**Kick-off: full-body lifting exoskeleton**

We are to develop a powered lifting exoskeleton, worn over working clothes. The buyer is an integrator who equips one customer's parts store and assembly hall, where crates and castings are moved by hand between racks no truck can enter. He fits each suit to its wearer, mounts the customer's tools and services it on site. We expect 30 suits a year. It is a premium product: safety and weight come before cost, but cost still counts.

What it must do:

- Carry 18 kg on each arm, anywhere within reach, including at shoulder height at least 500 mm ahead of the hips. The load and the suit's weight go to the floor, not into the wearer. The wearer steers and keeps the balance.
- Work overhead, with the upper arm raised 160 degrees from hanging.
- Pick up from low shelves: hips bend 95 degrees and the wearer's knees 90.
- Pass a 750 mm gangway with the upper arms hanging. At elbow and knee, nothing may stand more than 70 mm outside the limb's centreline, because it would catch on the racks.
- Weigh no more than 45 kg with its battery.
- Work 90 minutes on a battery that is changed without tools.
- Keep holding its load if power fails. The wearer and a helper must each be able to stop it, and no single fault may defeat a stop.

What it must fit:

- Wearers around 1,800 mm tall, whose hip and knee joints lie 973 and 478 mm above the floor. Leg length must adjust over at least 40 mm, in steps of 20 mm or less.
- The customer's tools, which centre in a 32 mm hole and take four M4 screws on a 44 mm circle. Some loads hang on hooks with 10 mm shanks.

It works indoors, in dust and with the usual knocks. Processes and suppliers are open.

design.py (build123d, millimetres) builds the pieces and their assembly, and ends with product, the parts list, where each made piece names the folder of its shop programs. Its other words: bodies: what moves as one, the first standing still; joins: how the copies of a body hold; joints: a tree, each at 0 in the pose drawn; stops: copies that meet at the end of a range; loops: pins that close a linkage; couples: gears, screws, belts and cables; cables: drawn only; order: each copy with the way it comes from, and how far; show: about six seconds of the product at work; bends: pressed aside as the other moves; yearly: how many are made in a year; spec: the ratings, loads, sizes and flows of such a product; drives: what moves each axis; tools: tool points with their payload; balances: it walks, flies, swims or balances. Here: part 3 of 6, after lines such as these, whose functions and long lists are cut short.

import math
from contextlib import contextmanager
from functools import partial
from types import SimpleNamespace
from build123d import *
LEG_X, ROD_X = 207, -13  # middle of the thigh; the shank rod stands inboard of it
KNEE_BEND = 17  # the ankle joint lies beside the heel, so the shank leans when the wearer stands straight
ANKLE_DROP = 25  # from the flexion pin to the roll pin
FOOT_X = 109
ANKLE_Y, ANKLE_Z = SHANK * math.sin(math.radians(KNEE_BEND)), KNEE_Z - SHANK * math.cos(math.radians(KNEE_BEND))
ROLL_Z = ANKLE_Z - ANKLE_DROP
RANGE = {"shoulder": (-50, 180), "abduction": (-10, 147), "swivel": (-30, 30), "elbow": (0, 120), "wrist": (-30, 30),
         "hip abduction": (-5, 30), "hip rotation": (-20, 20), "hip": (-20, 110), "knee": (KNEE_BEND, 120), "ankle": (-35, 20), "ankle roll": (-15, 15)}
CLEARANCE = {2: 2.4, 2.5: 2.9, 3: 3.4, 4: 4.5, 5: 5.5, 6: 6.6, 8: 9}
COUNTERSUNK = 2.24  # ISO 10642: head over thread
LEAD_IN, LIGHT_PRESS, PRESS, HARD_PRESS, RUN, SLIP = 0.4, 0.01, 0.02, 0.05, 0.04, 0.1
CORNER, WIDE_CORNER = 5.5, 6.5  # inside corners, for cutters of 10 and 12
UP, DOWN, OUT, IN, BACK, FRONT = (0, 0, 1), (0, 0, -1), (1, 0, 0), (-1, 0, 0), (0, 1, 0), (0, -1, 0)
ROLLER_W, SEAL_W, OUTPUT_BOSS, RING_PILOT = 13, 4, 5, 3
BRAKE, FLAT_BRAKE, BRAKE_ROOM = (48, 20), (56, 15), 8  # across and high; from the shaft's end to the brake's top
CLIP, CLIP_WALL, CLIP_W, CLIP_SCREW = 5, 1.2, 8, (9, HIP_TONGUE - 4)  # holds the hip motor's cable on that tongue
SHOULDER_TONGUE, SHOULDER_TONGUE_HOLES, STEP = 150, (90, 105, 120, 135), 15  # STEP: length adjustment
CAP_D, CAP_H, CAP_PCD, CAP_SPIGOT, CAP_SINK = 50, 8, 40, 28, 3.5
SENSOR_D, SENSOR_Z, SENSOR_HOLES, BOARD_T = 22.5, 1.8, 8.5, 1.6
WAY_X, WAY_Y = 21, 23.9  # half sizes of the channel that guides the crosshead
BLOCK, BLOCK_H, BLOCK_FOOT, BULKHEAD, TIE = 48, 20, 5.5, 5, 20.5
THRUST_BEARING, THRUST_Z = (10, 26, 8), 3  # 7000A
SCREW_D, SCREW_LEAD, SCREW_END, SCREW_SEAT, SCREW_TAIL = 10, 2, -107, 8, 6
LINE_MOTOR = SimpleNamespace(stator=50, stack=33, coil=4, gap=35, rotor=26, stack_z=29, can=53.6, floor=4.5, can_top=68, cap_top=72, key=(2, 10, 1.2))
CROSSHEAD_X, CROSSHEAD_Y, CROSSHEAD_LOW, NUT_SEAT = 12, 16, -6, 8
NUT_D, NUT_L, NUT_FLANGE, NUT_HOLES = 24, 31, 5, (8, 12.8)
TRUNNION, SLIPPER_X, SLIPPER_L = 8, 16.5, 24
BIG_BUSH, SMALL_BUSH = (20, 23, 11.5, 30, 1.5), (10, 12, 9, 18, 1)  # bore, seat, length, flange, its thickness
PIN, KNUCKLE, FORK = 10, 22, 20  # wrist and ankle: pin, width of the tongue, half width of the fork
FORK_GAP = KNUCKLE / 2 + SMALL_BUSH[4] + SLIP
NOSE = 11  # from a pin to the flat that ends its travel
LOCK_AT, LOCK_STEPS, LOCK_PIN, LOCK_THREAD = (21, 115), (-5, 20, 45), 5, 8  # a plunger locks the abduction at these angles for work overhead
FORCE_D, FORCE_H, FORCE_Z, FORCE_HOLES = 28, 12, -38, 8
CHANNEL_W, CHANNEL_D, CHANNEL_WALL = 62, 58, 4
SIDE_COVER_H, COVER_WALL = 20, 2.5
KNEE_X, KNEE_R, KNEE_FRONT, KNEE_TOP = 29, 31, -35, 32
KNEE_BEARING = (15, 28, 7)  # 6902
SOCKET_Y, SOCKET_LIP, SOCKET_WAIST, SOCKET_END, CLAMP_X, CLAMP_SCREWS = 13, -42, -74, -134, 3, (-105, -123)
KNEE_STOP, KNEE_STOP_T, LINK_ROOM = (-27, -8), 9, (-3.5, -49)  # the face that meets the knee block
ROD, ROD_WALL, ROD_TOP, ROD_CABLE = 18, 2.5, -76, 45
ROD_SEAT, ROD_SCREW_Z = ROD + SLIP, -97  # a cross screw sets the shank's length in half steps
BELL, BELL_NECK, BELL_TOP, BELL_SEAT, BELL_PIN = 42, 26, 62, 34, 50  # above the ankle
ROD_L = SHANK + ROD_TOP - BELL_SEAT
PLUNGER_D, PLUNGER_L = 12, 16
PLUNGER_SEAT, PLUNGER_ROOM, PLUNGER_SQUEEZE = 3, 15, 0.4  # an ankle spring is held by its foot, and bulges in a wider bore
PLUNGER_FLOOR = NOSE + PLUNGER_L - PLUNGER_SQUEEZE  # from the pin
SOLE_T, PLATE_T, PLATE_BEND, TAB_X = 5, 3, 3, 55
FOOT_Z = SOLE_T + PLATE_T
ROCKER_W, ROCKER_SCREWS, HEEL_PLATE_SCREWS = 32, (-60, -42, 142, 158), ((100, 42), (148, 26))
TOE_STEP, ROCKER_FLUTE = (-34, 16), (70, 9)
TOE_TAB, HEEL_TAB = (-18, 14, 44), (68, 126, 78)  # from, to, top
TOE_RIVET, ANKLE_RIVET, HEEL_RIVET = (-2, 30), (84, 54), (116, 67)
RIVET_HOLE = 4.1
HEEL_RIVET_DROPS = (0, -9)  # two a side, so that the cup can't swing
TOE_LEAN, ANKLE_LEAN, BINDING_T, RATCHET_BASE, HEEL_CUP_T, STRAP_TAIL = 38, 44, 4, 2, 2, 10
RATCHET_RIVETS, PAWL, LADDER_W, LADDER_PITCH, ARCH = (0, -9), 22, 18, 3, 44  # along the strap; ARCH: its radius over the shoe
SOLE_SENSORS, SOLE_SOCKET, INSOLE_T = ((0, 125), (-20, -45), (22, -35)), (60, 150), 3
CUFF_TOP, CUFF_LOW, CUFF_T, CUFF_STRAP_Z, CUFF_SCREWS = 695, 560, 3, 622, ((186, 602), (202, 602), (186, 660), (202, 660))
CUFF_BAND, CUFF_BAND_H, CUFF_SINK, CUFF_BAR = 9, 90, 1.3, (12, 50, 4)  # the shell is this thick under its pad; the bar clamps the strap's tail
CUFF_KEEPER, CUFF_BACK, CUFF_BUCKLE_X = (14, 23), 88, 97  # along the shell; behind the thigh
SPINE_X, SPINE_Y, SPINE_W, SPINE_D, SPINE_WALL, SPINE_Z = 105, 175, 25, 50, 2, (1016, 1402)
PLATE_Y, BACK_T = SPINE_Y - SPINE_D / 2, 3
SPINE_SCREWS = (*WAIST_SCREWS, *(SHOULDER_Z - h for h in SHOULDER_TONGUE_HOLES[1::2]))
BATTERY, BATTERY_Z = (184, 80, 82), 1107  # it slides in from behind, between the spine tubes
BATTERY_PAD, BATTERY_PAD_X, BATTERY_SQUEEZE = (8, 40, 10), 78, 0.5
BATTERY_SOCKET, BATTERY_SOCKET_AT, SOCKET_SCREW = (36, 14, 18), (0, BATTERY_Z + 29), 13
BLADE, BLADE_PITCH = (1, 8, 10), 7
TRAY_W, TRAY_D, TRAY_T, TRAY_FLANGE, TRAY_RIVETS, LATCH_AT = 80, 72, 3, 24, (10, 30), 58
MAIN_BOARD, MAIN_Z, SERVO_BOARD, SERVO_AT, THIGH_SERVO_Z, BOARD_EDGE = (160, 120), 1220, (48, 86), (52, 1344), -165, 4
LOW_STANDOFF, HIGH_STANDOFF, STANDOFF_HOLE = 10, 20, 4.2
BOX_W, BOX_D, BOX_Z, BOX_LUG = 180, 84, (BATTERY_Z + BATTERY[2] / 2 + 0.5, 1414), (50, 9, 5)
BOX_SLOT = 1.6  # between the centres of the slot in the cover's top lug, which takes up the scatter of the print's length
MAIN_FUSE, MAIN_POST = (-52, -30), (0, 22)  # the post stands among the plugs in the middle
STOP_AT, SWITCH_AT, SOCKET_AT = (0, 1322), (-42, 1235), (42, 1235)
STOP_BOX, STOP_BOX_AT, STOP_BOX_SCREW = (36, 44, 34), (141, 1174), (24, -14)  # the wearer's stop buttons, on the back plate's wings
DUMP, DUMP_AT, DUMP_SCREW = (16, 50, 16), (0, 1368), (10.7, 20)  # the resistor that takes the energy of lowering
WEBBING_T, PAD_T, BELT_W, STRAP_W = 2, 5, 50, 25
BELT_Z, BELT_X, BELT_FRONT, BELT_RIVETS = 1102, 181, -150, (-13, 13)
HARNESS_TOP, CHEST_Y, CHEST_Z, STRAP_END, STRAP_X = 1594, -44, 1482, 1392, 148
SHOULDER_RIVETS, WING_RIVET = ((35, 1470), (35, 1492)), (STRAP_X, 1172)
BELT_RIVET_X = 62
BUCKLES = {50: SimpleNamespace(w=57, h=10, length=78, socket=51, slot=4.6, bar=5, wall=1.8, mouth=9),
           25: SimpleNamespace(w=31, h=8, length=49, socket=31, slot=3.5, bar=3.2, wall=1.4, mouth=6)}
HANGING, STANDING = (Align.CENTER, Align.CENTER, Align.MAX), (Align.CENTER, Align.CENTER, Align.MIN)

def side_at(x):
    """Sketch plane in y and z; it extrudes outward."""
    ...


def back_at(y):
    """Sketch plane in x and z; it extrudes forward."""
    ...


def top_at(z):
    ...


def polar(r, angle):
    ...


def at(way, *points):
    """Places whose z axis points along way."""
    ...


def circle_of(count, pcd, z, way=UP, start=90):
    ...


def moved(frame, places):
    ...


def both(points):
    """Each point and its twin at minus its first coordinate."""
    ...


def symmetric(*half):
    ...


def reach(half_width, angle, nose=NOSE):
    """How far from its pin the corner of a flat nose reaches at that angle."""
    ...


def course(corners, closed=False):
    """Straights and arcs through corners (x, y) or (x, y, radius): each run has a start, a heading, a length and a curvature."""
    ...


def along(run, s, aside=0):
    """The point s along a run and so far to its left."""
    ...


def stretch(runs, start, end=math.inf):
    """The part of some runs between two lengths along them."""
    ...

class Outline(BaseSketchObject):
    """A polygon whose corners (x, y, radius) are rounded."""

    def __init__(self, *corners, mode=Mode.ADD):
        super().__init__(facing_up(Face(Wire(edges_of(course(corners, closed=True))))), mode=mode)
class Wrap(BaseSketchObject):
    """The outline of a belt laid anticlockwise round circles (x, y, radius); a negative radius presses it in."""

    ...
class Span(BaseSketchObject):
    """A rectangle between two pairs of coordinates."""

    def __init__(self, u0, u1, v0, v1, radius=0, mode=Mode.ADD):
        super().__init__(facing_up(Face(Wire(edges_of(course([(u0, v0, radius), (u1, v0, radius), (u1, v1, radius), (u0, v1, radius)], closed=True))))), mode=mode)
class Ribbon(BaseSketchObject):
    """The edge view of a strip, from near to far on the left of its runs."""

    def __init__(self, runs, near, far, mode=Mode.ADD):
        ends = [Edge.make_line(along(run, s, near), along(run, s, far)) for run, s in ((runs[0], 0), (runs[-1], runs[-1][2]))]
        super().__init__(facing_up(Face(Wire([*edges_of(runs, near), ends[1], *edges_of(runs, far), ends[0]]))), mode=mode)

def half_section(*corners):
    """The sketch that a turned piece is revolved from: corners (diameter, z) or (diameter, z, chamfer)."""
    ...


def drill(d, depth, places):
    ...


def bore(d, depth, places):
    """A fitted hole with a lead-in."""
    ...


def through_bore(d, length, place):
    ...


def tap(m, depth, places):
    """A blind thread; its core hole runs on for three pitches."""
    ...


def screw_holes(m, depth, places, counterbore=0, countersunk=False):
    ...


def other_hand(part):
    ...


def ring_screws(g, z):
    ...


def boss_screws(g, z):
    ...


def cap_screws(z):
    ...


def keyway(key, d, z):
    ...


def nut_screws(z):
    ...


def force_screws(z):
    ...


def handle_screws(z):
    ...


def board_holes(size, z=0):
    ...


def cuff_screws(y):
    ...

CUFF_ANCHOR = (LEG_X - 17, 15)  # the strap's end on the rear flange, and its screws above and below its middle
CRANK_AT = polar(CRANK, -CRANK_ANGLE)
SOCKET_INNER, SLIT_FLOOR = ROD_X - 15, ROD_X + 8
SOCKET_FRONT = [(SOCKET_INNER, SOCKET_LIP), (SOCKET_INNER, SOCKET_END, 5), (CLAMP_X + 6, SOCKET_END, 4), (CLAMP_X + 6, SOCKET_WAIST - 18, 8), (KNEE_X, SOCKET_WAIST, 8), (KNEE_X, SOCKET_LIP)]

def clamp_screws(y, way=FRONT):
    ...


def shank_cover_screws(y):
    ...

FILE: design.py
def make_left_shank_head():
    """Its front lip lies flat under the knee block when the wearer's leg is straight, and is the knee's stop."""
    standing = lambda y, z: tuple((Rot(-KNEE_BEND, 0, 0) * Pos(0, y, z)).position)[1:]
    (front, rear), (room_y, room_z) = (standing(y, -KNEE_R) for y in KNEE_STOP), LINK_ROOM
    with BuildPart() as head:
        with BuildSketch(back_at(2 * KNEE_R)):
            Outline((SOCKET_INNER, 0), *SOCKET_FRONT[1:-1], (KNEE_X, 0))
            for x in (ROD_X, -ROD_X):  # the way of the foot's cable, and lightening
                Span(x - 6.5, x + 6.5, ROD_TOP + 4, room_z - 9, CORNER, mode=Mode.SUBTRACT)
        extrude(amount=4 * KNEE_R)
        with BuildSketch(side_at(-KNEE_X)):
            Outline(rear, front, standing(KNEE_STOP[0], -KNEE_R - KNEE_STOP_T), (-SOCKET_Y - 7, SOCKET_LIP), (-SOCKET_Y, SOCKET_LIP), (-SOCKET_Y, SOCKET_END), (SOCKET_Y, SOCKET_END), (SOCKET_Y, room_z, 2),
                    (room_y, room_z, WIDE_CORNER), (room_y, -KNEE_R - 1.5))
        extrude(amount=2 * KNEE_X, mode=Mode.INTERSECT)
        with BuildSketch(side_at(-CROSSHEAD_X)):  # tongue and crank
            Outline((-14, 0), (*rear, WIDE_CORNER), front, (-SOCKET_Y, SOCKET_LIP), (-SOCKET_Y, room_z - 5), (SOCKET_Y, room_z - 5), (SOCKET_Y, room_z, WIDE_CORNER), (CRANK_AT[0] + 12, CRANK_AT[1] - 2, 9), polar(14, 28))
            Circle(14)
        extrude(amount=2 * CROSSHEAD_X)
        Cylinder(9.5, 2 * WAY_X, rotation=(0, 90, 0))
        bore(KNEE_BEARING[0] - HARD_PRESS, 2 * WAY_X, at(OUT, (WAY_X, 0, 0)))
        bore(TRUNNION - RUN - PRESS, 2 * CROSSHEAD_X, at(OUT, (CROSSHEAD_X, *CRANK_AT)))
        bore(ROD_SEAT, ROD_TOP - SOCKET_END, at(DOWN, (ROD_X, 0, SOCKET_END)))
        drill(ROD - 2 * ROD_WALL, 14, at(DOWN, (ROD_X, 0, ROD_TOP)))
        with BuildSketch(side_at(SLIT_FLOOR)):  # the clamp's slit
            with Locations((0, SOCKET_END)):
                SlotOverall(2 * (SOCKET_WAIST - 20 - SOCKET_END), 6.5, rotation=90)
        extrude(amount=KNEE_X, mode=Mode.SUBTRACT)
        screw_holes(4, 2 * SOCKET_Y, clamp_screws(-SOCKET_Y))
        screw_holes(4, SOCKET_Y, at(BACK, (ROD_X, SOCKET_Y, ROD_SCREW_Z)))
        drill(4, SOCKET_Y, at(FRONT, (ROD_X, -SOCKET_Y, ROD_SCREW_Z)))
        tap(3, 7, shank_cover_screws(-SOCKET_Y))
    return head.part


def make_right_shank_head():
    return other_hand(make_left_shank_head())


SHANK_COVER_T = 4


def make_left_shank_cover():
    inner, end = SOCKET_INNER - 2, SOCKET_END - 2
    with BuildPart() as cover:
        with BuildSketch(back_at(-SOCKET_Y)):
            Outline((inner, SOCKET_LIP - 0.5), (inner, end, 6), (CLAMP_X - 5, end, 4), (CLAMP_X - 5, SOCKET_WAIST - 20, 4), (CLAMP_X + 8, SOCKET_WAIST - 17, 6), (KNEE_X, SOCKET_WAIST, 8), (KNEE_X, SOCKET_LIP - 0.5))
        extrude(amount=SHANK_COVER_T)
        fillet(cover.faces().sort_by(Axis.Y)[0].edges(), 1.5)
        with BuildSketch(side_at(inner)):  # it turns round the side that faces the wearer
            Span(-SOCKET_Y - 1, SOCKET_Y, end + 6, SOCKET_LIP - 0.5, 1)
        extrude(amount=1.8)
        screw_holes(3, SHANK_COVER_T, shank_cover_screws(-SOCKET_Y - SHANK_COVER_T), countersunk=True)
    return cover.part


def make_right_shank_cover():
    return other_hand(make_left_shank_cover())


def make_shank_rod():
    with BuildPart() as rod:
        with BuildSketch():
            Circle(ROD / 2)
            Circle(ROD / 2 - ROD_WALL, mode=Mode.SUBTRACT)
        extrude(amount=ROD_L)
        drill(4.1, ROD, at(BACK, (0, ROD / 2, BELL_PIN - BELL_SEAT)))
        drill(4.1, ROD, at(BACK, *[(0, ROD / 2, ROD_L + ROD_SCREW_Z - ROD_TOP + k * STEP / 2) for k in range(3)]))
        drill(7, ROD / 2, at(BACK, (0, ROD / 2, ROD_CABLE)))
    return rod.part


CROSS_TOE, ANKLE_LUG = 13, 17  # half length of the cross's top toward the toes, and how far its lugs reach along the roof
BELL_ROOF = reach(CROSS_TOE, RANGE["ankle"][1])


def plunger_pocket(depth, places):
    drill(PLUNGER_D, depth, places)
    drill(PLUNGER_ROOM, depth - PLUNGER_SEAT, places)


def make_ankle_bell_blank():
    with BuildPart() as blank:
        revolve(half_section((0, -NOSE), (BELL, -NOSE), (BELL, BELL_ROOF + 6), (BELL_NECK, BELL_PIN - 6), (BELL_NECK, BELL_TOP, 1.5), (0, BELL_TOP)), Axis.Z)
        bore(ROD_SEAT, BELL_TOP - BELL_SEAT, at(UP, (0, 0, BELL_TOP)))
    return blank.part


def make_ankle_bell():
    with BuildPart() as bell:
        add(make_ankle_bell_blank())
        with BuildSketch(side_at(-BELL)):  # the ears are rounded about the pin
            Span(-BELL, BELL, -BELL, BELL_ROOF)
            Outline(*symmetric((NOSE, BELL_ROOF), (NOSE, -NOSE, NOSE)), mode=Mode.SUBTRACT)
        extrude(amount=2 * BELL, mode=Mode.SUBTRACT)
        with BuildSketch(top_at(BELL_ROOF)):
            Rectangle(2 * BELL, 2 * BELL)
            Rectangle(2 * FORK, 2 * BELL, mode=Mode.SUBTRACT)
            Rectangle(2 * FORK_GAP, 2 * BELL)
        extrude(amount=-BELL, mode=Mode.SUBTRACT)
        through_bore(PIN, 2 * FORK, *at(OUT, (FORK, 0, 0)))
        plunger_pocket(PLUNGER_FLOOR - BELL_ROOF, at(DOWN, (0, 0, BELL_ROOF)))
        drill(4 - PRESS, BELL_NECK, at(BACK, (0, BELL_NECK / 2, BELL_PIN)))
    return bell.part


def make_ankle_cross():
    """Its top is square to the shank. A lug on either side lands flat on the bell's roof at the ends of the ankle's range; its foot meets the rocker likewise."""
    half, (down, up) = KNUCKLE / 2, RANGE["ankle"]
    heel = (BELL_ROOF - NOSE * math.cos(math.radians(down))) / math.sin(math.radians(-down))
    spot = lambda angle, y, z: tuple((Rot(KNEE_BEND + angle, 0, 0) * Pos(0, y, z)).position)[1:]
    with BuildPart() as cross:
        with BuildSketch(side_at(-half)):
            Outline((*spot(down, ANKLE_LUG, BELL_ROOF), 1), spot(0, heel, NOSE), spot(0, -CROSS_TOE, NOSE), (*spot(up, -ANKLE_LUG, BELL_ROOF), 1), (-half, -8, WIDE_CORNER),
                    (-half, -ANKLE_DROP - NOSE), (half, -ANKLE_DROP - NOSE), (half, -6, 8))
        extrude(amount=KNUCKLE)
        through_bore(SMALL_BUSH[1], KNUCKLE, *at(OUT, (half, 0, 0)))
        through_bore(SMALL_BUSH[1], KNUCKLE, *at(BACK, (0, half, -ANKLE_DROP)))
    return cross.part


# ================================================================ foot; y and z are those of the standing suit
ROCKER_X = LEG_X + ROD_X - FOOT_X  # from the middle of the sole
ROLL_SPRING_Z = ROLL_Z - PLUNGER_FLOOR


def heel_plate_screws(x, way=OUT):
    return at(way, *[(x, y, z) for y, z in HEEL_PLATE_SCREWS])


def make_foot_rocker():
    floor, ear, toe, heel = ROLL_Z - reach(KNUCKLE / 2, RANGE["ankle roll"][1]), ROLL_Z + NOSE, ROCKER_SCREWS[0] - 10, ROCKER_SCREWS[-1] + 9
    with BuildPart() as rocker:
        with BuildSketch(side_at(-ROCKER_W / 2)):
            Outline((toe, FOOT_Z), (ROCKER_SCREWS[1] + 12, FOOT_Z), (72, 38, 30), (118, 30, 14), (ROCKER_SCREWS[2] - 10, FOOT_Z), (heel, FOOT_Z), (heel, 26, 8), (ANKLE_Y + FORK + 6, floor),
                    (ANKLE_Y - FORK - 14, floor, WIDE_CORNER), (ANKLE_Y - FORK - 22, floor + 5, 8), (66, floor + 5, 20),
                    (TOE_STEP[0] + 14, FOOT_Z + TOE_STEP[1], 8), (TOE_STEP[0], FOOT_Z + TOE_STEP[1], 1.5), (TOE_STEP[0], FOOT_Z + 12), (toe + 4, FOOT_Z + 12, 3))
        extrude(amount=ROCKER_W)
        with BuildSketch(top_at(floor + 3)):  # three flutes ahead of the ankle
            with Locations(*[(x, ROCKER_FLUTE[0]) for x in (-ROCKER_FLUTE[1], 0, ROCKER_FLUTE[1])]):
                SlotOverall(14, 4.5, rotation=90)
        extrude(amount=3, mode=Mode.SUBTRACT)
        for y in (ANKLE_Y + FORK, ANKLE_Y - FORK_GAP):
            with BuildSketch(back_at(y)):
                Wrap((-ROCKER_W / 2, floor, 0), (ROCKER_W / 2, floor, 0), (0, ROLL_Z, ear - ROLL_Z))
            extrude(amount=FORK - FORK_GAP)
        bore(PIN, 2 * FORK, at(BACK, (0, ANKLE_Y + FORK, ROLL_Z)))
        plunger_pocket(floor - ROLL_SPRING_Z, at(UP, (0, ANKLE_Y, floor)))
        tap(5, 8.5, at(DOWN, *[(0, y, FOOT_Z) for y in ROCKER_SCREWS]))
        for way in (OUT, IN):
            tap(3, 7, heel_plate_screws(way[0] * ROCKER_W / 2, way))
    return rocker.part


def make_heel_plate():
    with BuildPart() as plate:
        with BuildSketch(side_at(-1.5)):
            Outline((92, 36, 3), (124, 26, 6), (136, 11, 3), (163, 11, 3), (163, 28, 4), (ANKLE_Y + 8, 68, 5), (92, 48, 3))
        extrude(amount=3)
        screw_holes(3, 3, heel_plate_screws(1.5))
    return plate.part


SOLE_EDGE = TAB_X - PLATE_T - PLATE_BEND
WING = ROCKER_X + ROCKER_W / 2 + 2
SOLE = [(-SOLE_EDGE, 172, 40), (-SOLE_EDGE, -62, 70), (-30, -122, 30), (26, -122, 34), (SOLE_EDGE - 4, -74, 8), (WING, -74, 4), (WING, -28, 4), (SOLE_EDGE, -28, 5), (SOLE_EDGE, 131, 2), (WING, 131, 4), (WING, 172, 4)]


def heel_rivets():
    return [place for drop in HEEL_RIVET_DROPS for side in (1, -1) for place in at((side, 0, 0), (side * TAB_X, HEEL_RIVET[0], HEEL_RIVET[1] + drop))]


def binding_place(rivet, lean):
    """x across the foot, y up the strap."""
    return Pos(0, *rivet) * Rot(90 + lean, 0, 0)


BINDINGS = {"Toe strap": binding_place(TOE_RIVET, TOE_LEAN), "Ankle strap": binding_place(ANKLE_RIVET, ANKLE_LEAN)}


def make_left_foot_plate():
    with BuildPart() as plate:
        with BuildSketch(top_at(SOLE_T)):
            Outline(*SOLE)
        extrude(amount=PLATE_T)
        for (front, rear, top), side in ((tab, side) for tab in (TOE_TAB, HEEL_TAB) for side in (1, -1)):
            with BuildSketch(back_at(rear)):
                Ribbon(course([(side * (SOLE_EDGE - 1), SOLE_T), (side * TAB_X, SOLE_T, PLATE_T + PLATE_BEND), (side * TAB_X, top)]), 0, side * PLATE_T)
            extrude(amount=rear - front)
        fillet([e for e in plate.edges().filter_by(Axis.X) if e.center().Z > TOE_TAB[2] - 1], 8)
        screw_holes(5, PLATE_T, at(UP, *[(ROCKER_X, y, FOOT_Z) for y in ROCKER_SCREWS]))
        drill(RIVET_HOLE, PLATE_T, heel_rivets())
        for place in BINDINGS.values():
            drill(RIVET_HOLE, PLATE_T, moved(place, at(OUT, (TAB_X, 0, 0)) + at(IN, *[(-TAB_X, y, 0) for y in RATCHET_RIVETS])))
    return plate.part


def make_right_foot_plate():
    return other_hand(make_left_foot_plate())


def make_insole():
    """Lies over the sole sensors and their film leads."""
    with BuildPart() as insole:
        with BuildSketch(top_at(-INSOLE_T / 2)):
            Outline(*SOLE[:4], (SOLE_EDGE - 1, -64, 60), (SOLE_EDGE, *SOLE[0][1:]))
        extrude(amount=INSOLE_T)
    return insole.part


def make_sole():
    with BuildPart() as sole:
        with BuildSketch(top_at(-SOLE_T / 2)):
            Outline(*SOLE)
        extrude(amount=SOLE_T)
        drill(11, SOLE_T, at(UP, *[(ROCKER_X, y, SOLE_T / 2) for y in ROCKER_SCREWS]))
    return sole.part


# ================================================================ straps and pads: each lies on the left of its runs, and is as wide along z as its edges say
def strap_sizes(runs, thickness, edges, holes=(), near=0):
    """edges: (length along the strap, low z, high z), eased from one to the next; holes: (length along it, z, diameter). Negative lengths count from the far end."""
    middle = near + thickness / 2
    runs = [(along(run, 0, middle), run[1], run[2] * (1 - run[3] * middle), run[3] / (1 - run[3] * middle)) for run in runs]
    length = sum(run[2] for run in runs)
    return SimpleNamespace(runs=runs, t=thickness, length=length, edges=[(s % length if s is not None else length, *z) for s, *z in edges], holes=[(s % length, *h) for s, *h in holes])


def strap_edges(s, where):
    a, b = next(((a, b) for a, b in zip(s.edges, s.edges[1:]) if where <= b[0] + 1e-6), s.edges[-1:] * 2)
    f = (1 - math.cos(math.pi * (where - a[0]) / (b[0] - a[0]))) / 2 if b[0] > a[0] else 0
    return a[1] + (b[1] - a[1]) * f, a[2] + (b[2] - a[2]) * f


def strap(s):
    with BuildPart() as band:
        if len(s.edges) == 1:
            with BuildSketch(top_at(s.edges[0][1])):
                Ribbon(s.runs, -s.t / 2, s.t / 2)
            extrude(amount=s.edges[0][2] - s.edges[0][1])
        start = 0
        for run in s.runs:
            if len(s.edges) > 1:
                count, sections = max(round(run[2] / 4), 3), []
                for where in (run[2] * k / count for k in range(count + 1)):
                    low, high = strap_edges(s, start + where)
                    sections.append(Face(Wire.make_polygon([along(run, where, side * s.t / 2) + Vector(0, 0, z) for side, z in ((-1, low), (1, low), (1, high), (-1, high))])))
                loft(sections)
            for where, z, d in s.holes:
                if start <= where < start + run[2]:
                    near, far = (along(run, where - start, side * s.t) + Vector(0, 0, z) for side in (1, -1))
                    drill(d, 2 * s.t, [Plane(near, z_dir=near - far).location])
            start += run[2]
    return band.part


def even_width(width):
    return [(0, -width / 2, width / 2)]


def binding(height, width):
    """An arch over the shoe: a rubber band from the outer tab, with a toothed ladder strap riveted to its crown that runs into the ratchet on the inner tab."""
    inner, crown = -TAB_X - RATCHET_BASE, height + BINDING_T
    rivet_x, free = inner + ARCH + 7, 50  # free: from the band's loose end to that rivet
    band = course([(inner + BINDING_T, crown - ARCH), (inner + BINDING_T, height, ARCH - BINDING_T), (TAB_X, height, ARCH), (TAB_X, -STRAP_TAIL)])
    start = band[0][2] - (free - 7) * (ARCH - BINDING_T) / (ARCH - BINDING_T / 2)
    sizes = strap_sizes(stretch(band, start), BINDING_T, [(0, -12, 12), (25, -width / 2, width / 2), (-70, -width / 2, width / 2), (-24, -11, 11), (None, -11, 11)], [(free, 0, RIVET_HOLE), (-STRAP_TAIL, 0, RIVET_HOLE)])
    sizes.ladder, (sizes.rivet,) = course([(inner, 6), (inner, crown, ARCH), (rivet_x + 7, crown)]), at(BACK, (rivet_x, crown + BINDING_T, 0))
    return sizes

def buckle_end(width):
    """From the middle of a buckle to where its webbing ends."""
    return BUCKLES[width].length / 2 - BUCKLES[width].bar


STRAP_Y = PLATE_Y - BACK_T  # the face of the back plate that the harness lies on
CUFF_FACE = -CHANNEL_W / 2 - CUFF_BAND
CUFF_LINE = course([(183, -CHANNEL_W / 2 - 2), (106, -98, 105), (10, -52, 16), (10, CUFF_BACK, 45), (CUFF_BUCKLE_X - buckle_end(BELT_W), CUFF_BACK)])  # the shell's front face, and on round the thigh
CUFF_SHELL = stretch(CUFF_LINE, 0, 184)
CUFF_RIVETS = [Plane(along(CUFF_LINE[0], CUFF_KEEPER[1] + 7, WEBBING_T) + Vector(0, 0, CUFF_STRAP_Z + z), z_dir=along(CUFF_LINE[0], 0, 1) - along(CUFF_LINE[0], 0)).location for z in BELT_RIVETS]
BELT_LINE = course([(BELT_RIVET_X - 14, STRAP_Y), (BELT_X, STRAP_Y, 92), (BELT_X, BELT_FRONT, 122), (buckle_end(BELT_W), BELT_FRONT)])
TOE_STRAP, ANKLE_STRAP = binding(70, 36), binding(90, 44)
HEEL_CUP = strap_sizes(course(symmetric((TAB_X - PLATE_T, HEEL_RIVET[0] - STRAP_TAIL), (TAB_X - PLATE_T, 176, 44))), HEEL_CUP_T,
                       [(0, -15, 26), (20, -15, 30), (75, -8, 52), (-75, -8, 52), (-20, -15, 30), (None, -15, 26)], [(end * STRAP_TAIL, drop, RIVET_HOLE) for end in (1, -1) for drop in HEEL_RIVET_DROPS])
CUFF_STRAP = strap_sizes(stretch(CUFF_LINE, CUFF_KEEPER[1] + 0.5), WEBBING_T, even_width(BELT_W), [(6.5, z, RIVET_HOLE) for z in BELT_RIVETS])
CUFF_TAIL = strap_sizes(course([(CUFF_BUCKLE_X + buckle_end(BELT_W), CUFF_BACK), (152, CUFF_BACK, 16), (CUFF_ANCHOR[0] - 20, CHANNEL_W / 2, 12), (CUFF_ANCHOR[0] + 12, CHANNEL_W / 2)]),
                        WEBBING_T, even_width(BELT_W), [(-12, side * CUFF_ANCHOR[1], CLEARANCE[4]) for side in (1, -1)])
CUFF_PAD = strap_sizes(stretch(CUFF_LINE, CUFF_KEEPER[1] + 13, 164), 5, even_width(CUFF_BAND_H), near=-CUFF_BAND - 5)
BELT = strap_sizes(BELT_LINE, WEBBING_T, even_width(BELT_W), [(14, z, RIVET_HOLE) for z in BELT_RIVETS], near=-WEBBING_T)
HIP_PAD = strap_sizes(stretch(BELT_LINE, 26, 385), PAD_T, [(0, -30, 30), (70, -42, 42), (120, -42, 42), (165, -28, 42), (-110, -28, 42), (-60, -46, 42), (None, -26, 28)], near=-WEBBING_T - PAD_T)
SHOULDER_STRAP = strap_sizes(course([(STRAP_Y, SHOULDER_RIVETS[0][1] - 14), (STRAP_Y, HARNESS_TOP, 80), (CHEST_Y, HARNESS_TOP, 85), (CHEST_Y, STRAP_END)]), PAD_T,
                             [(0, 8, 62), (45, 8, 62), (240, 86, 146), (-125, 90, 154), (-60, 106, 162), (None, STRAP_X - 14, STRAP_X + 14)], [(z - SHOULDER_RIVETS[0][1] + 14, x, RIVET_HOLE) for x, z in SHOULDER_RIVETS])
SIDE_LINE, SIDE_BUCKLE = course([(CHEST_Y, STRAP_END + 38), (CHEST_Y, STRAP_END - 14, 20), (STRAP_Y, WING_RIVET[1] + 28, 20), (STRAP_Y, WING_RIVET[1] - 12)]), 170  # a buckle under the arm sets and frees the shoulder strap
SIDE_STRAP = strap_sizes(stretch(SIDE_LINE, 0, SIDE_BUCKLE - buckle_end(STRAP_W)), WEBBING_T, even_width(STRAP_W), near=-WEBBING_T)
SIDE_STRAP_TAIL = strap_sizes(stretch(SIDE_LINE, SIDE_BUCKLE + buckle_end(STRAP_W)), WEBBING_T, even_width(STRAP_W), [(-12, 0, RIVET_HOLE)], near=-WEBBING_T)


def make_toe_strap():
    return strap(TOE_STRAP)


def make_ankle_strap():
    return strap(ANKLE_STRAP)


def make_heel_cup():
    return strap(HEEL_CUP)


def make_cuff_strap():
    return strap(CUFF_STRAP)


def make_cuff_tail():
    return strap(CUFF_TAIL)


def make_cuff_bar():
    with BuildPart() as bar:
        with BuildSketch():
            RectangleRounded(*CUFF_BAR[:2], 3)
        extrude(amount=CUFF_BAR[2])
        screw_holes(4, CUFF_BAR[2], circle_of(2, 2 * CUFF_ANCHOR[1], CUFF_BAR[2]))
    return bar.part


def make_cuff_pad():
    return strap(CUFF_PAD)


def make_belt_half():
    return strap(BELT)


def make_left_hip_pad():
    return strap(HIP_PAD)


def make_right_hip_pad():
    return other_hand(make_left_hip_pad())


def make_left_shoulder_strap():
    return strap(SHOULDER_STRAP)


def make_right_shoulder_strap():
    return other_hand(make_left_shoulder_strap())


def make_side_strap():
    return strap(SIDE_STRAP)


def make_side_strap_tail():
    return strap(SIDE_STRAP_TAIL)


def make_chest_strap():
    with BuildPart() as band:
        with BuildSketch():
            Span(buckle_end(STRAP_W), 128, -STRAP_W / 2, STRAP_W / 2)
        extrude(amount=WEBBING_T)
    return band.part


def make_back_pad():
    with BuildPart() as pad:
        with BuildSketch():
            Outline(*symmetric((68, 1142, 20), (60, 1270, 200), (86, 1440, 25)))
        extrude(amount=12)
    return pad.part


def make_left_thigh_cuff():
    with BuildPart() as cuff:
        with BuildSketch(top_at(CUFF_LOW)):
            Ribbon(CUFF_SHELL, -CUFF_T, 0)
        extrude(amount=CUFF_TOP - CUFF_LOW)
        with BuildSketch(top_at(CUFF_STRAP_Z)):
            Ribbon(stretch(CUFF_LINE, 0, 164), -CUFF_BAND, -1)
        extrude(amount=CUFF_BAND_H / 2, both=True)
        with BuildSketch(back_at(0)):
            Outline((175.5, CUFF_TOP, 3), (175.5, CUFF_LOW + 10, 8), (120, CUFF_LOW, 100), (24, CUFF_LOW + 2, 55), (24, CUFF_TOP, 10))
        extrude(amount=120, mode=Mode.INTERSECT)
        with BuildSketch(back_at(-CHANNEL_W / 2)):  # the D-shaped leaf on the channel
            Outline((172, CUFF_TOP - 3), (212, CUFF_TOP - 3, 38), (212, CUFF_LOW + 24, 14), (172, CUFF_LOW + 24))
        extrude(amount=CUFF_BAND)
        with BuildSketch(top_at(CUFF_LOW + 24)):  # the rib between leaf and shell
            with Locations((177, CUFF_FACE + 1)):
                Circle(4.4)
        extrude(amount=CUFF_TOP - CUFF_LOW - 27)
        with BuildSketch(top_at(CUFF_STRAP_Z - BELT_W / 2 - 5)):  # the keeper at the strap's end
            Ribbon(stretch(CUFF_LINE, *CUFF_KEEPER), -1, 5)
        extrude(amount=BELT_W + 10)
        screw_holes(4, CUFF_BAND, cuff_screws(CUFF_FACE))
        drill(10, CUFF_SINK, cuff_screws(CUFF_FACE))
        drill(RIVET_HOLE, WEBBING_T + CUFF_BAND, CUFF_RIVETS)
    return cuff.part


def make_right_thigh_cuff():
    return other_hand(make_left_thigh_cuff())


# ================================================================ back frame; sheets and boards are drawn as seen from behind, with z pointing at the viewer
BACK_FACE = Plane((0, PLATE_Y, 0), x_dir=IN, z_dir=BACK).location


def make_spine_tube():
    with BuildPart() as tube:
        with BuildSketch(top_at(SPINE_Z[0])):
            Rectangle(SPINE_W, SPINE_D)
            Rectangle(SPINE_W - 2 * SPINE_WALL, SPINE_D - 2 * SPINE_WALL, mode=Mode.SUBTRACT)
        extrude(amount=SPINE_Z[1] - SPINE_Z[0])
        screw_holes(6, SPINE_D, at(BACK, *[(0, SPINE_D / 2, z) for z in SPINE_SCREWS]))
    return tube.part


def box_screws(z):
    return at(UP, *both([(BOX_LUG[0], BOX_Z[0] - BOX_LUG[1], z)]), (0, BOX_Z[1] + BOX_LUG[1], z))


TRAY_TOP, BATTERY_GAP = BATTERY_Z - BATTERY[2] / 2, BATTERY_PAD[2] - BATTERY_SQUEEZE
LATCH_SEAT, = at(FRONT, (0, TRAY_TOP - TRAY_T, LATCH_AT))
STOP_BOXES = [Pos(side * STOP_BOX_AT[0], STOP_BOX_AT[1], 0) * Rot(0, 0, -side * 90) for side in (-1, 1)]  # their y points outward
STOP_BOX_FACE, = at(BACK, (0, STOP_BOX[1] / 2, STOP_BOX[2] / 2))


def tray_rivets(z):
    return at(UP, *both([(x, TRAY_TOP - TRAY_FLANGE + 8, z) for x in TRAY_RIVETS]))


def socket_screws(z):
    return at(UP, *both([(SOCKET_SCREW, 0, z)]))


def dump_screws(z):
    return at(UP, (*DUMP_SCREW, z), (-DUMP_SCREW[0], -DUMP_SCREW[1], z))


def stop_box_screws(z):
    return at(UP, *both([(*STOP_BOX_SCREW, z)]))


BOARD_PLACES = [(MAIN_BOARD, Pos(0, MAIN_Z, 0)), *[(SERVO_BOARD, Pos(x, y, 0)) for x, y in both([SERVO_AT])]]
HARNESS_RIVETS = [*SHOULDER_RIVETS, WING_RIVET, *[(BELT_RIVET_X, BELT_Z + z) for z in BELT_RIVETS]]


def make_back_plate():
    edge = SPINE_X + SPINE_W / 2
    with BuildPart() as plate:
        with BuildSketch(top_at(-BACK_T)):
            Outline(*symmetric((edge, SPINE_Z[0], 8), (edge, WING_RIVET[1] - 40, 10), (STRAP_X + 16, WING_RIVET[1] - 18, 8), (STRAP_X + 16, WING_RIVET[1] + 22, 8), (edge, WING_RIVET[1] + 50, 20),
                               (edge, SPINE_Z[1] + 12, 10), (64, SPINE_Z[1] + 30, 15), (64, SHOULDER_RIVETS[1][1] + 18, 12)))
            with Locations((0, SPINE_Z[1] + 44)):
                SlotOverall(80, 22, mode=Mode.SUBTRACT)
            Span(-46, 46, TRAY_TOP + 4, BATTERY_SOCKET_AT[1] - 12, 12, mode=Mode.SUBTRACT)  # lightening
        extrude(amount=BACK_T)
        screw_holes(6, BACK_T, at(UP, *both([(SPINE_X, z, 0) for z in SPINE_SCREWS])))
        drill(RIVET_HOLE, BACK_T, at(UP, *both([(*p, 0) for p in HARNESS_RIVETS])))
        drill(RIVET_HOLE, BACK_T, tray_rivets(0))
        drill(3, BACK_T, box_screws(0) + moved(Pos(BATTERY_SOCKET_AT), socket_screws(0)) + moved(Pos(DUMP_AT), dump_screws(0)) + [box * hole for box in STOP_BOXES for hole in stop_box_screws(0)])
        drill(STANDOFF_HOLE, BACK_T, [place * hole for size, place in BOARD_PLACES for hole in board_holes(size)])
    return plate.part


def make_battery_tray():
    with BuildPart() as tray:
        with BuildSketch(side_at(-TRAY_W / 2)):
            Ribbon(course([(TRAY_TOP - TRAY_FLANGE, 0), (TRAY_TOP, 0, 2 * TRAY_T), (TRAY_TOP, TRAY_D)]), 0, TRAY_T)
        extrude(amount=TRAY_W)
        drill(RIVET_HOLE, TRAY_T, tray_rivets(TRAY_T))
        drill(LOCK_THREAD, TRAY_T, [LATCH_SEAT])
    return tray.part


def make_stop_box():
    wide, long, high = STOP_BOX
    with BuildPart() as box:
        with BuildSketch():
            RectangleRounded(wide, long, 4)
        extrude(amount=high)
        fillet(box.faces().sort_by(Axis.Z)[-1].edges(), 3)
        with BuildSketch():
            with Locations((0, STOP_BOX_SCREW[1])):
                SlotCenterToCenter(2 * STOP_BOX_SCREW[0], 11)
        extrude(amount=BOX_LUG[2])
        with BuildSketch():
            RectangleRounded(wide - 2 * COVER_WALL, long - 2 * COVER_WALL, 1.5)
        extrude(amount=high - COVER_WALL, mode=Mode.SUBTRACT)
        drill(16.2, COVER_WALL, [STOP_BOX_FACE])
        drill(9, COVER_WALL, at(UP, (0, 8 - long / 2, high)))  # its cable and plug
        screw_holes(3, BOX_LUG[2], stop_box_screws(BOX_LUG[2]))
    return box.part


def make_battery_pad():
    """Two such strips, 40 Shore A, press the battery back against its latch with about 50 N."""
    with BuildPart() as pad:
        with BuildSketch():
            RectangleRounded(*BATTERY_PAD[:2], 2)
        extrude(amount=BATTERY_PAD[2])
    return pad.part


ARM_WAY, LEG_WAY, WAY_H = 1366, 1226, 58  # where the limbs' cables leave the cover's sides, behind the spine tubes


def make_back_cover():
    low, high = BOX_Z
    with BuildPart() as cover:
        for inset, mode in ((0, Mode.ADD), (COVER_WALL, Mode.SUBTRACT)):
            with BuildPart(mode=mode) as shell:
                with BuildSketch(side_at(inset - BOX_W / 2)):
                    Outline((low + inset, -inset), (low + inset, BOX_D - inset, 22 - inset), (high - inset, BOX_D - inset, 40 - inset), (high - inset, -inset))
                extrude(amount=BOX_W - 2 * inset)
                fillet([e for e in shell.edges() if abs(abs(e.center().X) - BOX_W / 2 + inset) < 1e-3 and min(v.Z for v in e.vertices()) > -inset - 1e-3 and e.center().Z > 1], 12 - inset)
        with BuildSketch():
            for x in (BOX_LUG[0], -BOX_LUG[0]):
                Span(x - 9, x + 9, low - 2 * BOX_LUG[1], low + 1, 0.5)
            Span(-9, 9, high - 1, high + 2 * BOX_LUG[1], 0.5)
        extrude(amount=BOX_LUG[2])
        *lower_screws, top_screw = box_screws(BOX_LUG[2])
        screw_holes(3, BOX_LUG[2], lower_screws)
        with BuildSketch(Plane(top_screw)):
            SlotCenterToCenter(BOX_SLOT, CLEARANCE[3], rotation=90)
        extrude(amount=-BOX_LUG[2], mode=Mode.SUBTRACT)
        drill(16.2, COVER_WALL, at(UP, (*STOP_AT, BOX_D), (*SOCKET_AT, BOX_D)))
        with BuildSketch(top_at(BOX_D)):
            with Locations(SWITCH_AT):
                Rectangle(22, 28.7)
            with Locations(*both([(SERVO_AT[0], SERVO_AT[1] - 25)])):  # vents
                with GridLocations(0, 10, 1, 6):
                    SlotOverall(38, 3.5)
        extrude(amount=-COVER_WALL, mode=Mode.SUBTRACT)
        with BuildSketch(back_at(high + 1)):  # notches let the cover down over the cables
            for x, _ in both([SERVO_AT]):
                Span(x - 12, x + 12, -9, 19, 4)
        extrude(amount=5, mode=Mode.SUBTRACT)
        with BuildSketch(back_at(low + 4)):
            Span(-4.5, 4.5, -9, BATTERY_GAP, 4)
        extrude(amount=5, mode=Mode.SUBTRACT)
        with BuildSketch(side_at(-BOX_W)):
            for y in (ARM_WAY, LEG_WAY):
                Span(y - 4.5, y + 4.5, -9, WAY_H + 4.5, 4.5)
        extrude(amount=2 * BOX_W, mode=Mode.SUBTRACT)
    return cover.part


def circuit_board(size, pegs=()):
    with BuildPart() as board:
        with BuildSketch():
            RectangleRounded(*size, 2)
        extrude(amount=BOARD_T)
        drill(3.2, BOARD_T, board_holes(size, BOARD_T))
        for peg in pegs:
            drill(2.4, BOARD_T, at(UP, (*peg, BOARD_T)))
    return board.part


def make_main_board():
    return circuit_board(MAIN_BOARD, [MAIN_FUSE])


def make_servo_board():
    return circuit_board(SERVO_BOARD)


# ================================================================ bought parts, to their catalogue sizes
HEADS = {"ISO4762": {2: (3.8, 1.5), 2.5: (4.5, 2), 3: (5.5, 2.5), 4: (7, 3), 5: (8.5, 4), 6: (10, 5), 8: (13, 6)},  # across, hexagon key
         "ISO7380": {3: (5.7, 2), 4: (7.6, 2.5), 5: (9.5, 3), 6: (10.5, 4)},
         "ISO10642": {m: (COUNTERSUNK * m, key) for m, key in ((2.5, 1.5), (3, 2), (4, 2.5), (5, 3))}}
CIRCLIPS = {11: (10.5, 1, 1.8, 3.3), 14: (13.4, 1, 2.1, 3.5), 20: (19, 1.2, 2.6, 4)}  # DIN 471: groove, thickness, width, lug
LOCK_NUT = (25, 38, 7)  # KM5


def turned(*corners):
    with BuildPart() as part:
        revolve(half_section(*corners), Axis.Z)
    return part.part


def make_ring(inside, outside, high, low=0):
    return turned((inside, low), (outside, low), (outside, high), (inside, high))


def make_grommet(inside, hole, wall):
    return turned((inside, 1.5), (hole + 3, 1.5, 0.5), (hole + 3, 0), (hole, 0), (hole, -wall), (hole + 2, -wall), (hole + 2, -wall - 1.2, 0.5), (inside, -wall - 1.2))


def make_disc(d, high):
    return turned((0, 0), (d, 0), (d, high), (0, high))


def hexagon(flats, low, high, mode=Mode.ADD):
    with BuildSketch(top_at(low)) as section:
        RegularPolygon(flats / 2, 6, major_radius=False)
    extrude(section.sketch, amount=high - low, mode=mode)


def make_screw(standard, m, length):
    across, key = HEADS[standard][m]
    head = {"ISO4762": [(m, 0), (across, 0), (across, m, m / 10), (0, m)],
            "ISO7380": [(m, 0), (across, 0), (across, 0.08 * m), (0.9 * across, 0.22 * m), (0.45 * across + 0.2, 0.55 * m), (0, 0.55 * m)],
            "ISO10642": [(m, (m - across) / 2), (across, 0), (0, 0)]}[standard]
    with BuildPart() as screw:
        revolve(half_section((0, -length), (m, -length, m / 10), *head), Axis.Z)
        hexagon(key, head[-1][1] - 0.4 * m, m, Mode.SUBTRACT)
    return screw.part


def make_tapping_screw():
    return turned((0, -16), (0.8, -16), (4.2, -12.6), (4.2, 0), (8, 0), (8, 3.5, 1.4), (0, 3.5))


def make_set_screw(m, length):
    with BuildPart() as screw:
        revolve(half_section((0, -length), (m, -length, 0.12 * m), (m, 0), (0, 0)), Axis.Z)
        hexagon(m / 2, -m / 2, 0, Mode.SUBTRACT)
    return screw.part


def make_rivet(grip):
    head = [(4, 0), (7, 0), (5.6, 1.4), (2.6, 2.25), (0, 2.4)]
    return turned(*head, *[(d, -grip - z) for d, z in reversed(head)])


def make_dowel(d, length):
    return turned((0, 0), (d, 0, d / 10), (d, length, d / 10), (0, length))


def make_nut(m, flats, high):
    with BuildPart() as nut:
        hexagon(flats, 0, high)
        Hole(m / 2)
    return nut.part


def make_standoff():
    with BuildPart() as standoff:
        hexagon(5.5, 0, HIGH_STANDOFF)
        Cylinder(1.5, 6, align=HANGING)
        drill(3, 7, at(UP, (0, 0, HIGH_STANDOFF)))
    return standoff.part


def make_lock_nut():
    thread, across, high = LOCK_NUT
    with BuildPart() as nut:
        revolve(half_section((thread, 0), (across - 6, 0), (across, 1.7), (across, high), (thread, high)), Axis.Z)
        with PolarLocations(across / 2, 4):
            Box(4, 5, 2 * high, mode=Mode.SUBTRACT)
    return nut.part


def make_circlip(shaft):
    groove, thick, wide, lug = CIRCLIPS[shaft]
    with BuildPart() as clip:
        with BuildSketch():
            with Locations((0, 0.2 * wide)):
                Circle(groove / 2 + 0.8 * wide)
            Span(-1.4 * lug, 1.4 * lug, -groove, -groove / 3)
            Circle(groove / 2 + lug, mode=Mode.INTERSECT)
            Circle(groove / 2, mode=Mode.SUBTRACT)
            Span(-0.45 * lug, 0.45 * lug, -groove, 0, mode=Mode.SUBTRACT)
        extrude(amount=thick)
    return clip.part


def make_e_clip(groove, thick):
    with BuildPart() as clip:
        with BuildSketch():
            Circle(groove)
            Circle(groove / 2, mode=Mode.SUBTRACT)
            Span(0, 2 * groove, -0.43 * groove, 0.43 * groove, mode=Mode.SUBTRACT)
        extrude(amount=thick)
    return clip.part


def make_key(key):
    with BuildPart() as bar:
        with BuildSketch():
            SlotOverall(key[1], key[0], rotation=90)
        extrude(amount=key[0])
    return bar.part


def make_flanged_bush(bush):
    inside, seat, length, flange, thick = bush
    return turned((inside, thick - length), (seat, thick - length, 0.4), (seat, 0), (flange, 0), (flange, thick), (inside, thick, 0.4))


def make_inner_ring(bearing):
    inside, outside, wide = bearing
    return make_ring(inside, inside + 0.32 * (outside - inside), wide)


def make_outer_ring(bearing):
    inside, outside, wide = bearing
    shield = inside + 0.32 * (outside - inside) + 0.3
    return turned((shield, 0.3), (outside - 0.3 * (outside - inside), 0.3), (outside - 0.3 * (outside - inside), 0), (outside, 0), (outside, wide),
                  (outside - 0.3 * (outside - inside), wide), (outside - 0.3 * (outside - inside), wide - 0.3), (shield, wide - 0.3))


def make_roller_ring(g, outer):
    """The row of crossed rollers is drawn as a ridge on the inner ring, in the V of the outer one."""
    pitch, mid = sum(g.bearing) / 2 - 0.7 + (0.3 if outer else -0.3), ROLLER_W / 2
    return turned((pitch, 0), (g.bearing[outer], 0, 0.6), (g.bearing[outer], ROLLER_W, 0.6), (pitch, ROLLER_W), (pitch, mid + 3.4), (pitch + 6.8, mid), (pitch, mid - 3.4))


def make_seal(g):
    outside = g.land + 2 * SEAL_W
    return turned((outside, 0), (outside, SEAL_W), (outside - 2, SEAL_W), (outside - 2, 1), (g.land + 3, 1), (g.land + 3, SEAL_W - 0.5), (g.land, SEAL_W - 1.2), (g.land + 1.5, 0))


def make_circular_spline(g):
    with BuildPart() as spline:
        revolve(half_section((g.teeth + 0.2, 0), (g.ring, 0, 0.8), (g.ring, g.ring_w, 0.8), (g.teeth + 0.2, g.ring_w)), Axis.Z)
        screw_holes(g.m, g.ring_w, ring_screws(g, g.ring_w))
    return spline.part


def make_flexspline(g):
    outside, inside, low = g.teeth - 0.4, g.teeth - 2.6, -g.cup
    with BuildPart() as cup:
        revolve(half_section((g.boss_bore, low), (g.boss, low), (g.boss, low + 0.4), (outside - 0.7, low + 0.4, 2.5), (outside - 0.7, -0.8), (outside, 0), (outside, g.ring_w), (inside, g.ring_w),
                             (inside, low + 1.1, 2.2), (g.boss, low + 1.1), (g.boss, low + g.boss_t), (g.boss_bore, low + g.boss_t)), Axis.Z)
        screw_holes(g.boss_m[0], g.boss_t, boss_screws(g, low + g.boss_t))
    return cup.part


def keyed_bore(d, key, low, high):
    with BuildSketch(top_at(low)) as section:
        Circle(d / 2)
        Span(-key[0] / 2, key[0] / 2, 0, d / 2 - key[2] + key[0] + 0.3)
    extrude(section.sketch, amount=high - low, mode=Mode.SUBTRACT)


def make_wave_generator(g):
    plug, top, balls = g.teeth - 3, g.ring_w - 0.3, 0.82 * g.teeth
    with BuildPart() as generator:
        revolve(half_section((0, 0), (plug, 0, 0.5), (plug, top), (balls + 4, top), (balls + 4, top - 2), (balls - 4, top - 2), (balls - 4, top), (g.hub, top), (g.hub, g.hub_top), (0, g.hub_top)), Axis.Z)
        keyed_bore(g.shaft, g.key, 0, g.hub_top)
    return generator.part


def make_stator(m):
    low, high, coils = m.stack_z, m.stack_z + m.stack, (m.gap + 2.6, m.stator - 4.5)
    return turned((m.gap, low), (coils[0], low), (coils[0], low - m.coil, 1), (coils[1], low - m.coil, 1), (coils[1], low), (m.stator, low), (m.stator, high), (coils[1], high),
                  (coils[1], high + m.coil, 1), (coils[0], high + m.coil, 1), (coils[0], high), (m.gap, high))


def make_rotor(m):
    return make_ring(m.rotor, m.gap - 1.2, m.stack_z + m.stack, m.stack_z)


def make_brake_body(across, top):
    disc = CAP_PCD - 7
    with BuildPart() as body:
        revolve(half_section((15, 0), (across, 0), (across, top, 0.5), (CAP_SPIGOT + SLIP, top), (CAP_SPIGOT + SLIP, top - 1.5), (15, top - 1.5), (15, 6), (disc + 1, 6), (disc + 1, 2), (15, 2)), Axis.Z)
        screw_holes(3, top, cap_screws(top))
    return body.part


def make_brake_disc(shaft, high):
    top = high - BRAKE_ROOM - 0.5
    with BuildPart() as disc:
        revolve(half_section((0, 1), (14, 1), (14, 2), (CAP_PCD - 7, 2), (CAP_PCD - 7, 6), (14, 6), (14, top), (0, top)), Axis.Z)
        with BuildSketch():
            Circle(shaft / 2)
            Span(-shaft, shaft, shaft / 2 - 0.5, shaft, mode=Mode.SUBTRACT)
        extrude(amount=high, mode=Mode.SUBTRACT)
    return disc.part


SCREW_KEY_Z, SCREW_NUT_Z = LINE_MOTOR.stack_z + LINE_MOTOR.stack / 2, LINE_MOTOR.stack_z + LINE_MOTOR.stack


def make_roller_screw():
    m, journal, collar = LINE_MOTOR, THRUST_BEARING[0], THRUST_BEARING[0] + 4
    top = m.cap_top + BRAKE[1] - BRAKE_ROOM
    with BuildPart() as screw:
        revolve(half_section((0, SCREW_END), (SCREW_D, SCREW_END, 0.5), (SCREW_D, 0), (collar, 0), (collar, THRUST_Z), (journal, THRUST_Z), (journal, BLOCK_H - 2, 0.5), (SCREW_SEAT, BLOCK_H - 2),
                             (SCREW_SEAT, m.can_top, 0.5), (SCREW_TAIL, m.can_top), (SCREW_TAIL, top, 0.5), (0, top)), Axis.Z)
        keyway(m.key, SCREW_SEAT, SCREW_KEY_Z)
        with BuildSketch(top_at(m.cap_top)):
            Span(-SCREW_TAIL, SCREW_TAIL, SCREW_TAIL / 2 - 0.5, SCREW_TAIL)
        extrude(amount=top, mode=Mode.SUBTRACT)
    return screw.part


def make_roller_nut():
    top = NUT_SEAT + NUT_L
    with BuildPart() as nut:
        revolve(half_section((0, NUT_SEAT), (NUT_D - SLIP, NUT_SEAT), (NUT_D - SLIP, top, 0.8), (0, top)), Axis.Z)
        with BuildSketch(top_at(NUT_SEAT)):
            RectangleRounded(NUT_D, 2 * CROSSHEAD_Y, 3)
        extrude(amount=NUT_FLANGE)
        drill(SCREW_D + 0.4, NUT_L, at(UP, (0, 0, top)))
        screw_holes(3, NUT_FLANGE, nut_screws(NUT_SEAT + NUT_FLANGE))
    return nut.part


def make_plunger_body(length):
    """Stands on its hexagon, with its thread and pin along -z."""
    with BuildPart() as body:
        hexagon(10, 0, 8)
        Cylinder(LOCK_THREAD / 2, length, align=HANGING)
        Hole((LOCK_PIN + RUN) / 2)
    return body.part


def make_plunger_pin(length, lift):
    """Its knob rests on the body; drawn back by its lift and turned, it stays out."""
    tip, knob = lift - length - 6, lift + 8
    return turned((0, tip), (LOCK_PIN, tip, 0.5), (LOCK_PIN, 8), (9, 8), (9, knob + 5), (16, knob + 8), (16, knob + 13, 1.5), (0, knob + 13))


def make_cable_clip(d):
    """Stands on its screw's hole; the cable runs along x."""
    outside = d / 2 + CLIP_WALL
    with BuildPart() as clip:
        with BuildSketch(side_at(-CLIP_W / 2)):
            Span(-4, CLIP_SCREW[0], 0, 2 * CLIP_WALL)
            with Locations((CLIP_SCREW[0], outside)):
                Circle(outside)
                Circle(d / 2, mode=Mode.SUBTRACT)
        extrude(amount=CLIP_W)
        screw_holes(3, 2 * CLIP_WALL, at(UP, (0, 0, 2 * CLIP_WALL)))
    return clip.part


def make_force_sensor():
    with BuildPart() as sensor:
        Cylinder(FORCE_D / 2, FORCE_H, align=STANDING)
        screw_holes(3, FORCE_H, force_screws(FORCE_H), counterbore=FORCE_H - 5)
        drill(4, 7.5, handle_screws(FORCE_H))
    return sensor.part


def make_block(length, width, high, corner):
    with BuildPart() as block:
        with BuildSketch():
            RectangleRounded(length, width, corner)
        extrude(amount=high)
    return block.part


def battery_blades(y, z, mode):
    """Plus, thermistor and minus."""
    with Locations((0, y, z)):
        with GridLocations(BLADE_PITCH, 0, 3, 1):
            Box(*BLADE, align=STANDING, mode=mode)


def make_battery():
    with BuildPart() as battery:
        add(make_block(BATTERY[0], BATTERY[2], BATTERY[1], 6))
        fillet(battery.faces().sort_by(Axis.Z)[-1].edges(), 3)
        with Locations((0, BATTERY_SOCKET_AT[1] - BATTERY_Z, 0)):
            Box(BATTERY_SOCKET[0] + 1, BATTERY_SOCKET[1] + 1, BATTERY_SOCKET[2] - BATTERY_GAP + 1, align=STANDING, mode=Mode.SUBTRACT)
        battery_blades(BATTERY_SOCKET_AT[1] - BATTERY_Z, BATTERY_SOCKET[2] - BATTERY_GAP + 1, Mode.SUBTRACT)
        drill(LOCK_PIN + SLIP, 6.5, at(FRONT, (0, -BATTERY[2] / 2, LATCH_AT - BATTERY_GAP)))
    return battery.part


def make_battery_socket():
    with BuildPart() as socket:
        add(make_block(*BATTERY_SOCKET, 2))
        chamfer(socket.faces().sort_by(Axis.Z)[-1].edges(), 1)
        battery_blades(0, BATTERY_SOCKET[2], Mode.ADD)
        screw_holes(3, BATTERY_SOCKET[2], socket_screws(BATTERY_SOCKET[2]), counterbore=BATTERY_SOCKET[2] - BOX_LUG[2])
    return socket.part


def make_dump_resistor():
    with BuildPart() as resistor:
        Box(*DUMP, align=STANDING)
        with Locations(*dump_screws(0)):
            Box(8, 10, 3, align=STANDING)
        screw_holes(3, 3, dump_screws(3))
    return resistor.part


def make_enabling_switch():
    return turned((0, -14), (16, -14), (16, 0), (19, 0), (19, 2.5, 1), (15, 2.5), (15, 7, 1.5), (0, 7))


def make_stop_body():
    return turned((0, -28), (14.5, -28), (14.5, -12), (16, -12), (16, 0), (21, 0), (21, 9, 1), (0, 9))


def make_stop_head():
    return turned((0, 9), (14, 9), (14, 15), (30, 15), (30, 27, 4), (0, 27))


def make_main_switch():
    with BuildPart() as switch:
        Box(21.8, 28.5, 18, align=HANGING)
        Box(25, 31, 2, align=STANDING)
        with BuildSketch(side_at(-9.5)):
            Outline((-12, 2), (12, 2), (12, 7), (0, 4), (-12, 3))
        extrude(amount=19)
        with BuildSketch(side_at(-4)):  # the barbs that snap behind the panel
            Outline(*symmetric((14.2, -9), (15, -COVER_WALL - SLIP)))
        extrude(amount=8)
        with Locations(*both([(5.5, 5, -18), (5.5, -5, -18)])):
            Box(6.3, 0.8, 9, align=HANGING)
    return switch.part


def make_charge_socket():
    return turned((0, -16), (16, -16), (16, 0), (19, 0), (19, 4, 0.5), (14, 4), (14, 10), (9, 10), (9, 2), (0, 2))


def buckle_bar(b, width, end):
    """The slot and the bar at one end of a buckle; the webbing goes round that bar."""
    bar = end * (b.length / 2 - b.bar)
    with BuildSketch(top_at(-b.h)) as slot:
        Span(bar - end * b.slot, bar, -width / 2 - 0.5, width / 2 + 0.5)
    extrude(slot.sketch, amount=2 * b.h, mode=Mode.SUBTRACT)
    with BuildSketch(top_at(-WEBBING_T / 2)) as seat:
        Span(bar, end * b.length, -width / 2 - 0.5, width / 2 + 0.5)
    extrude(seat.sketch, amount=b.h, mode=Mode.SUBTRACT)


def make_buckle_socket(width):
    b = BUCKLES[width]
    mouth = b.socket - b.length / 2
    with BuildPart() as socket:
        with BuildSketch(top_at(-b.h / 2)):
            Span(-b.length / 2, mouth, -b.w / 2, b.w / 2, 2)
            with Locations((mouth - b.socket * 0.42, b.w / 2), (mouth - b.socket * 0.42, -b.w / 2)):
                Ellipse(b.socket * 0.2, b.mouth, mode=Mode.SUBTRACT)
        extrude(amount=b.h)
        with Locations((mouth, 0, 0)):
            Box(2 * b.socket * 0.7, b.w - 2 * b.wall, b.h - 2 * b.wall, mode=Mode.SUBTRACT)
        buckle_bar(b, width, -1)
    return socket.part


def make_buckle_plug(width):
    b = BUCKLES[width]
    mouth, half = b.socket - b.length / 2, b.w / 2 - b.wall - 0.2
    with BuildPart() as plug:
        with BuildSketch(top_at(-b.h / 2)):
            Span(mouth, b.length / 2, -b.w / 2, b.w / 2, 2)
        extrude(amount=b.h)
        with BuildSketch(top_at(b.wall + 0.2 - b.h / 2)):
            for low, high in ((half - b.bar, half), (-half, b.bar - half), (-b.bar / 2, b.bar / 2)):
                Span(mouth - b.socket * 0.6, mouth + 1, low, high)
        extrude(amount=b.h - 2 * b.wall - 0.4)
        buckle_bar(b, width, 1)
    return plug.part


def make_keeper(width):
    """The webbing runs through it along z."""
    with BuildPart() as keeper:
        with BuildSketch():
            RectangleRounded(WEBBING_T + 4, width + 5, 2)
            Rectangle(WEBBING_T, width + 1, mode=Mode.SUBTRACT)
        extrude(amount=10)
    return keeper.part


def make_ladder(s):
    first = PAWL - 1.5 - s.ladder[0][0].Y
    spot = lambda where, depth: tuple(along(stretch(s.ladder, where)[0], 0, BINDING_T - depth))[:2]
    with BuildPart() as ladder:
        with BuildSketch(top_at(-LADDER_W / 2)):
            Ribbon(s.ladder, 0, BINDING_T)
            for tooth in (first + LADDER_PITCH * k for k in range(-4, 14)):
                Outline(spot(tooth, 1), spot(tooth + LADDER_PITCH - 0.3, -0.05), spot(tooth, -0.5), mode=Mode.SUBTRACT)
        extrude(amount=LADDER_W)
        drill(RIVET_HOLE, BINDING_T, [s.rivet])
    return ladder.part


def make_ratchet():
    """Stands on its rivets; the strap comes down along y, between its cheeks and under its lever."""
    roof = RATCHET_BASE + BINDING_T
    with BuildPart() as ratchet:
        with BuildSketch(side_at(-12)):
            Outline((-14, 0), (25, 0), (25, roof + 1), (40, roof + 5, 2), (39, roof + 9, 2), (16, roof + 11, 6), (5, roof + 3, 3), (5, RATCHET_BASE), (-14, RATCHET_BASE))
        extrude(amount=24)
        with BuildSketch(side_at(-9.5)):
            Span(0, 26, RATCHET_BASE, roof)
        extrude(amount=19, mode=Mode.SUBTRACT)
        with BuildSketch(side_at(-1)):  # the pawl
            Outline((PAWL - 1.5, roof), (PAWL - 1.5, roof - 0.8), (PAWL + 1, roof))
        extrude(amount=2)
        drill(RIVET_HOLE, RATCHET_BASE, at(UP, *[(0, y, RATCHET_BASE) for y in RATCHET_RIVETS]))
    return ratchet.part


# ================================================================ the list of pieces
WHITE, BLUE, BLACK, OLIVE, BARE, STEEL = "white paint", "#1666c2 paint", "black paint", "#77765f fabric", "aluminium", "blackened steel"
PIECES, PLACES = {}, {}
# On the right side a piece is turned over about the plane that it is symmetric in: x = 0, but for these
SYMMETRY = {**dict.fromkeys(("Curved link", "Box lid", "Grip frame", "Thigh cover", "Chest strap", "Crank clip", "Fork clip", "Wide buckle socket", "Wide buckle plug", "Chest buckle socket", "Chest buckle plug"), 1),
            **dict.fromkeys(("Shoulder yoke", "Rear hip link", "Knee link", "Sole", "Insole", "Toe strap", "Ankle strap", "Toe strap ladder", "Ankle strap ladder",
                             "Cuff strap", "Cuff tail", "Cuff pad", "Belt half", "Side strap", "Side strap tail"), 2)}


def handed(*names):
    return [f"{side} {name}" for name in names for side in ("Left", "Right")]


def made(material, finish, *names):
    PIECES.update({name: {"folder": name.lower().replace(" ", "_"), "material": material, "finish": finish} for name in names})
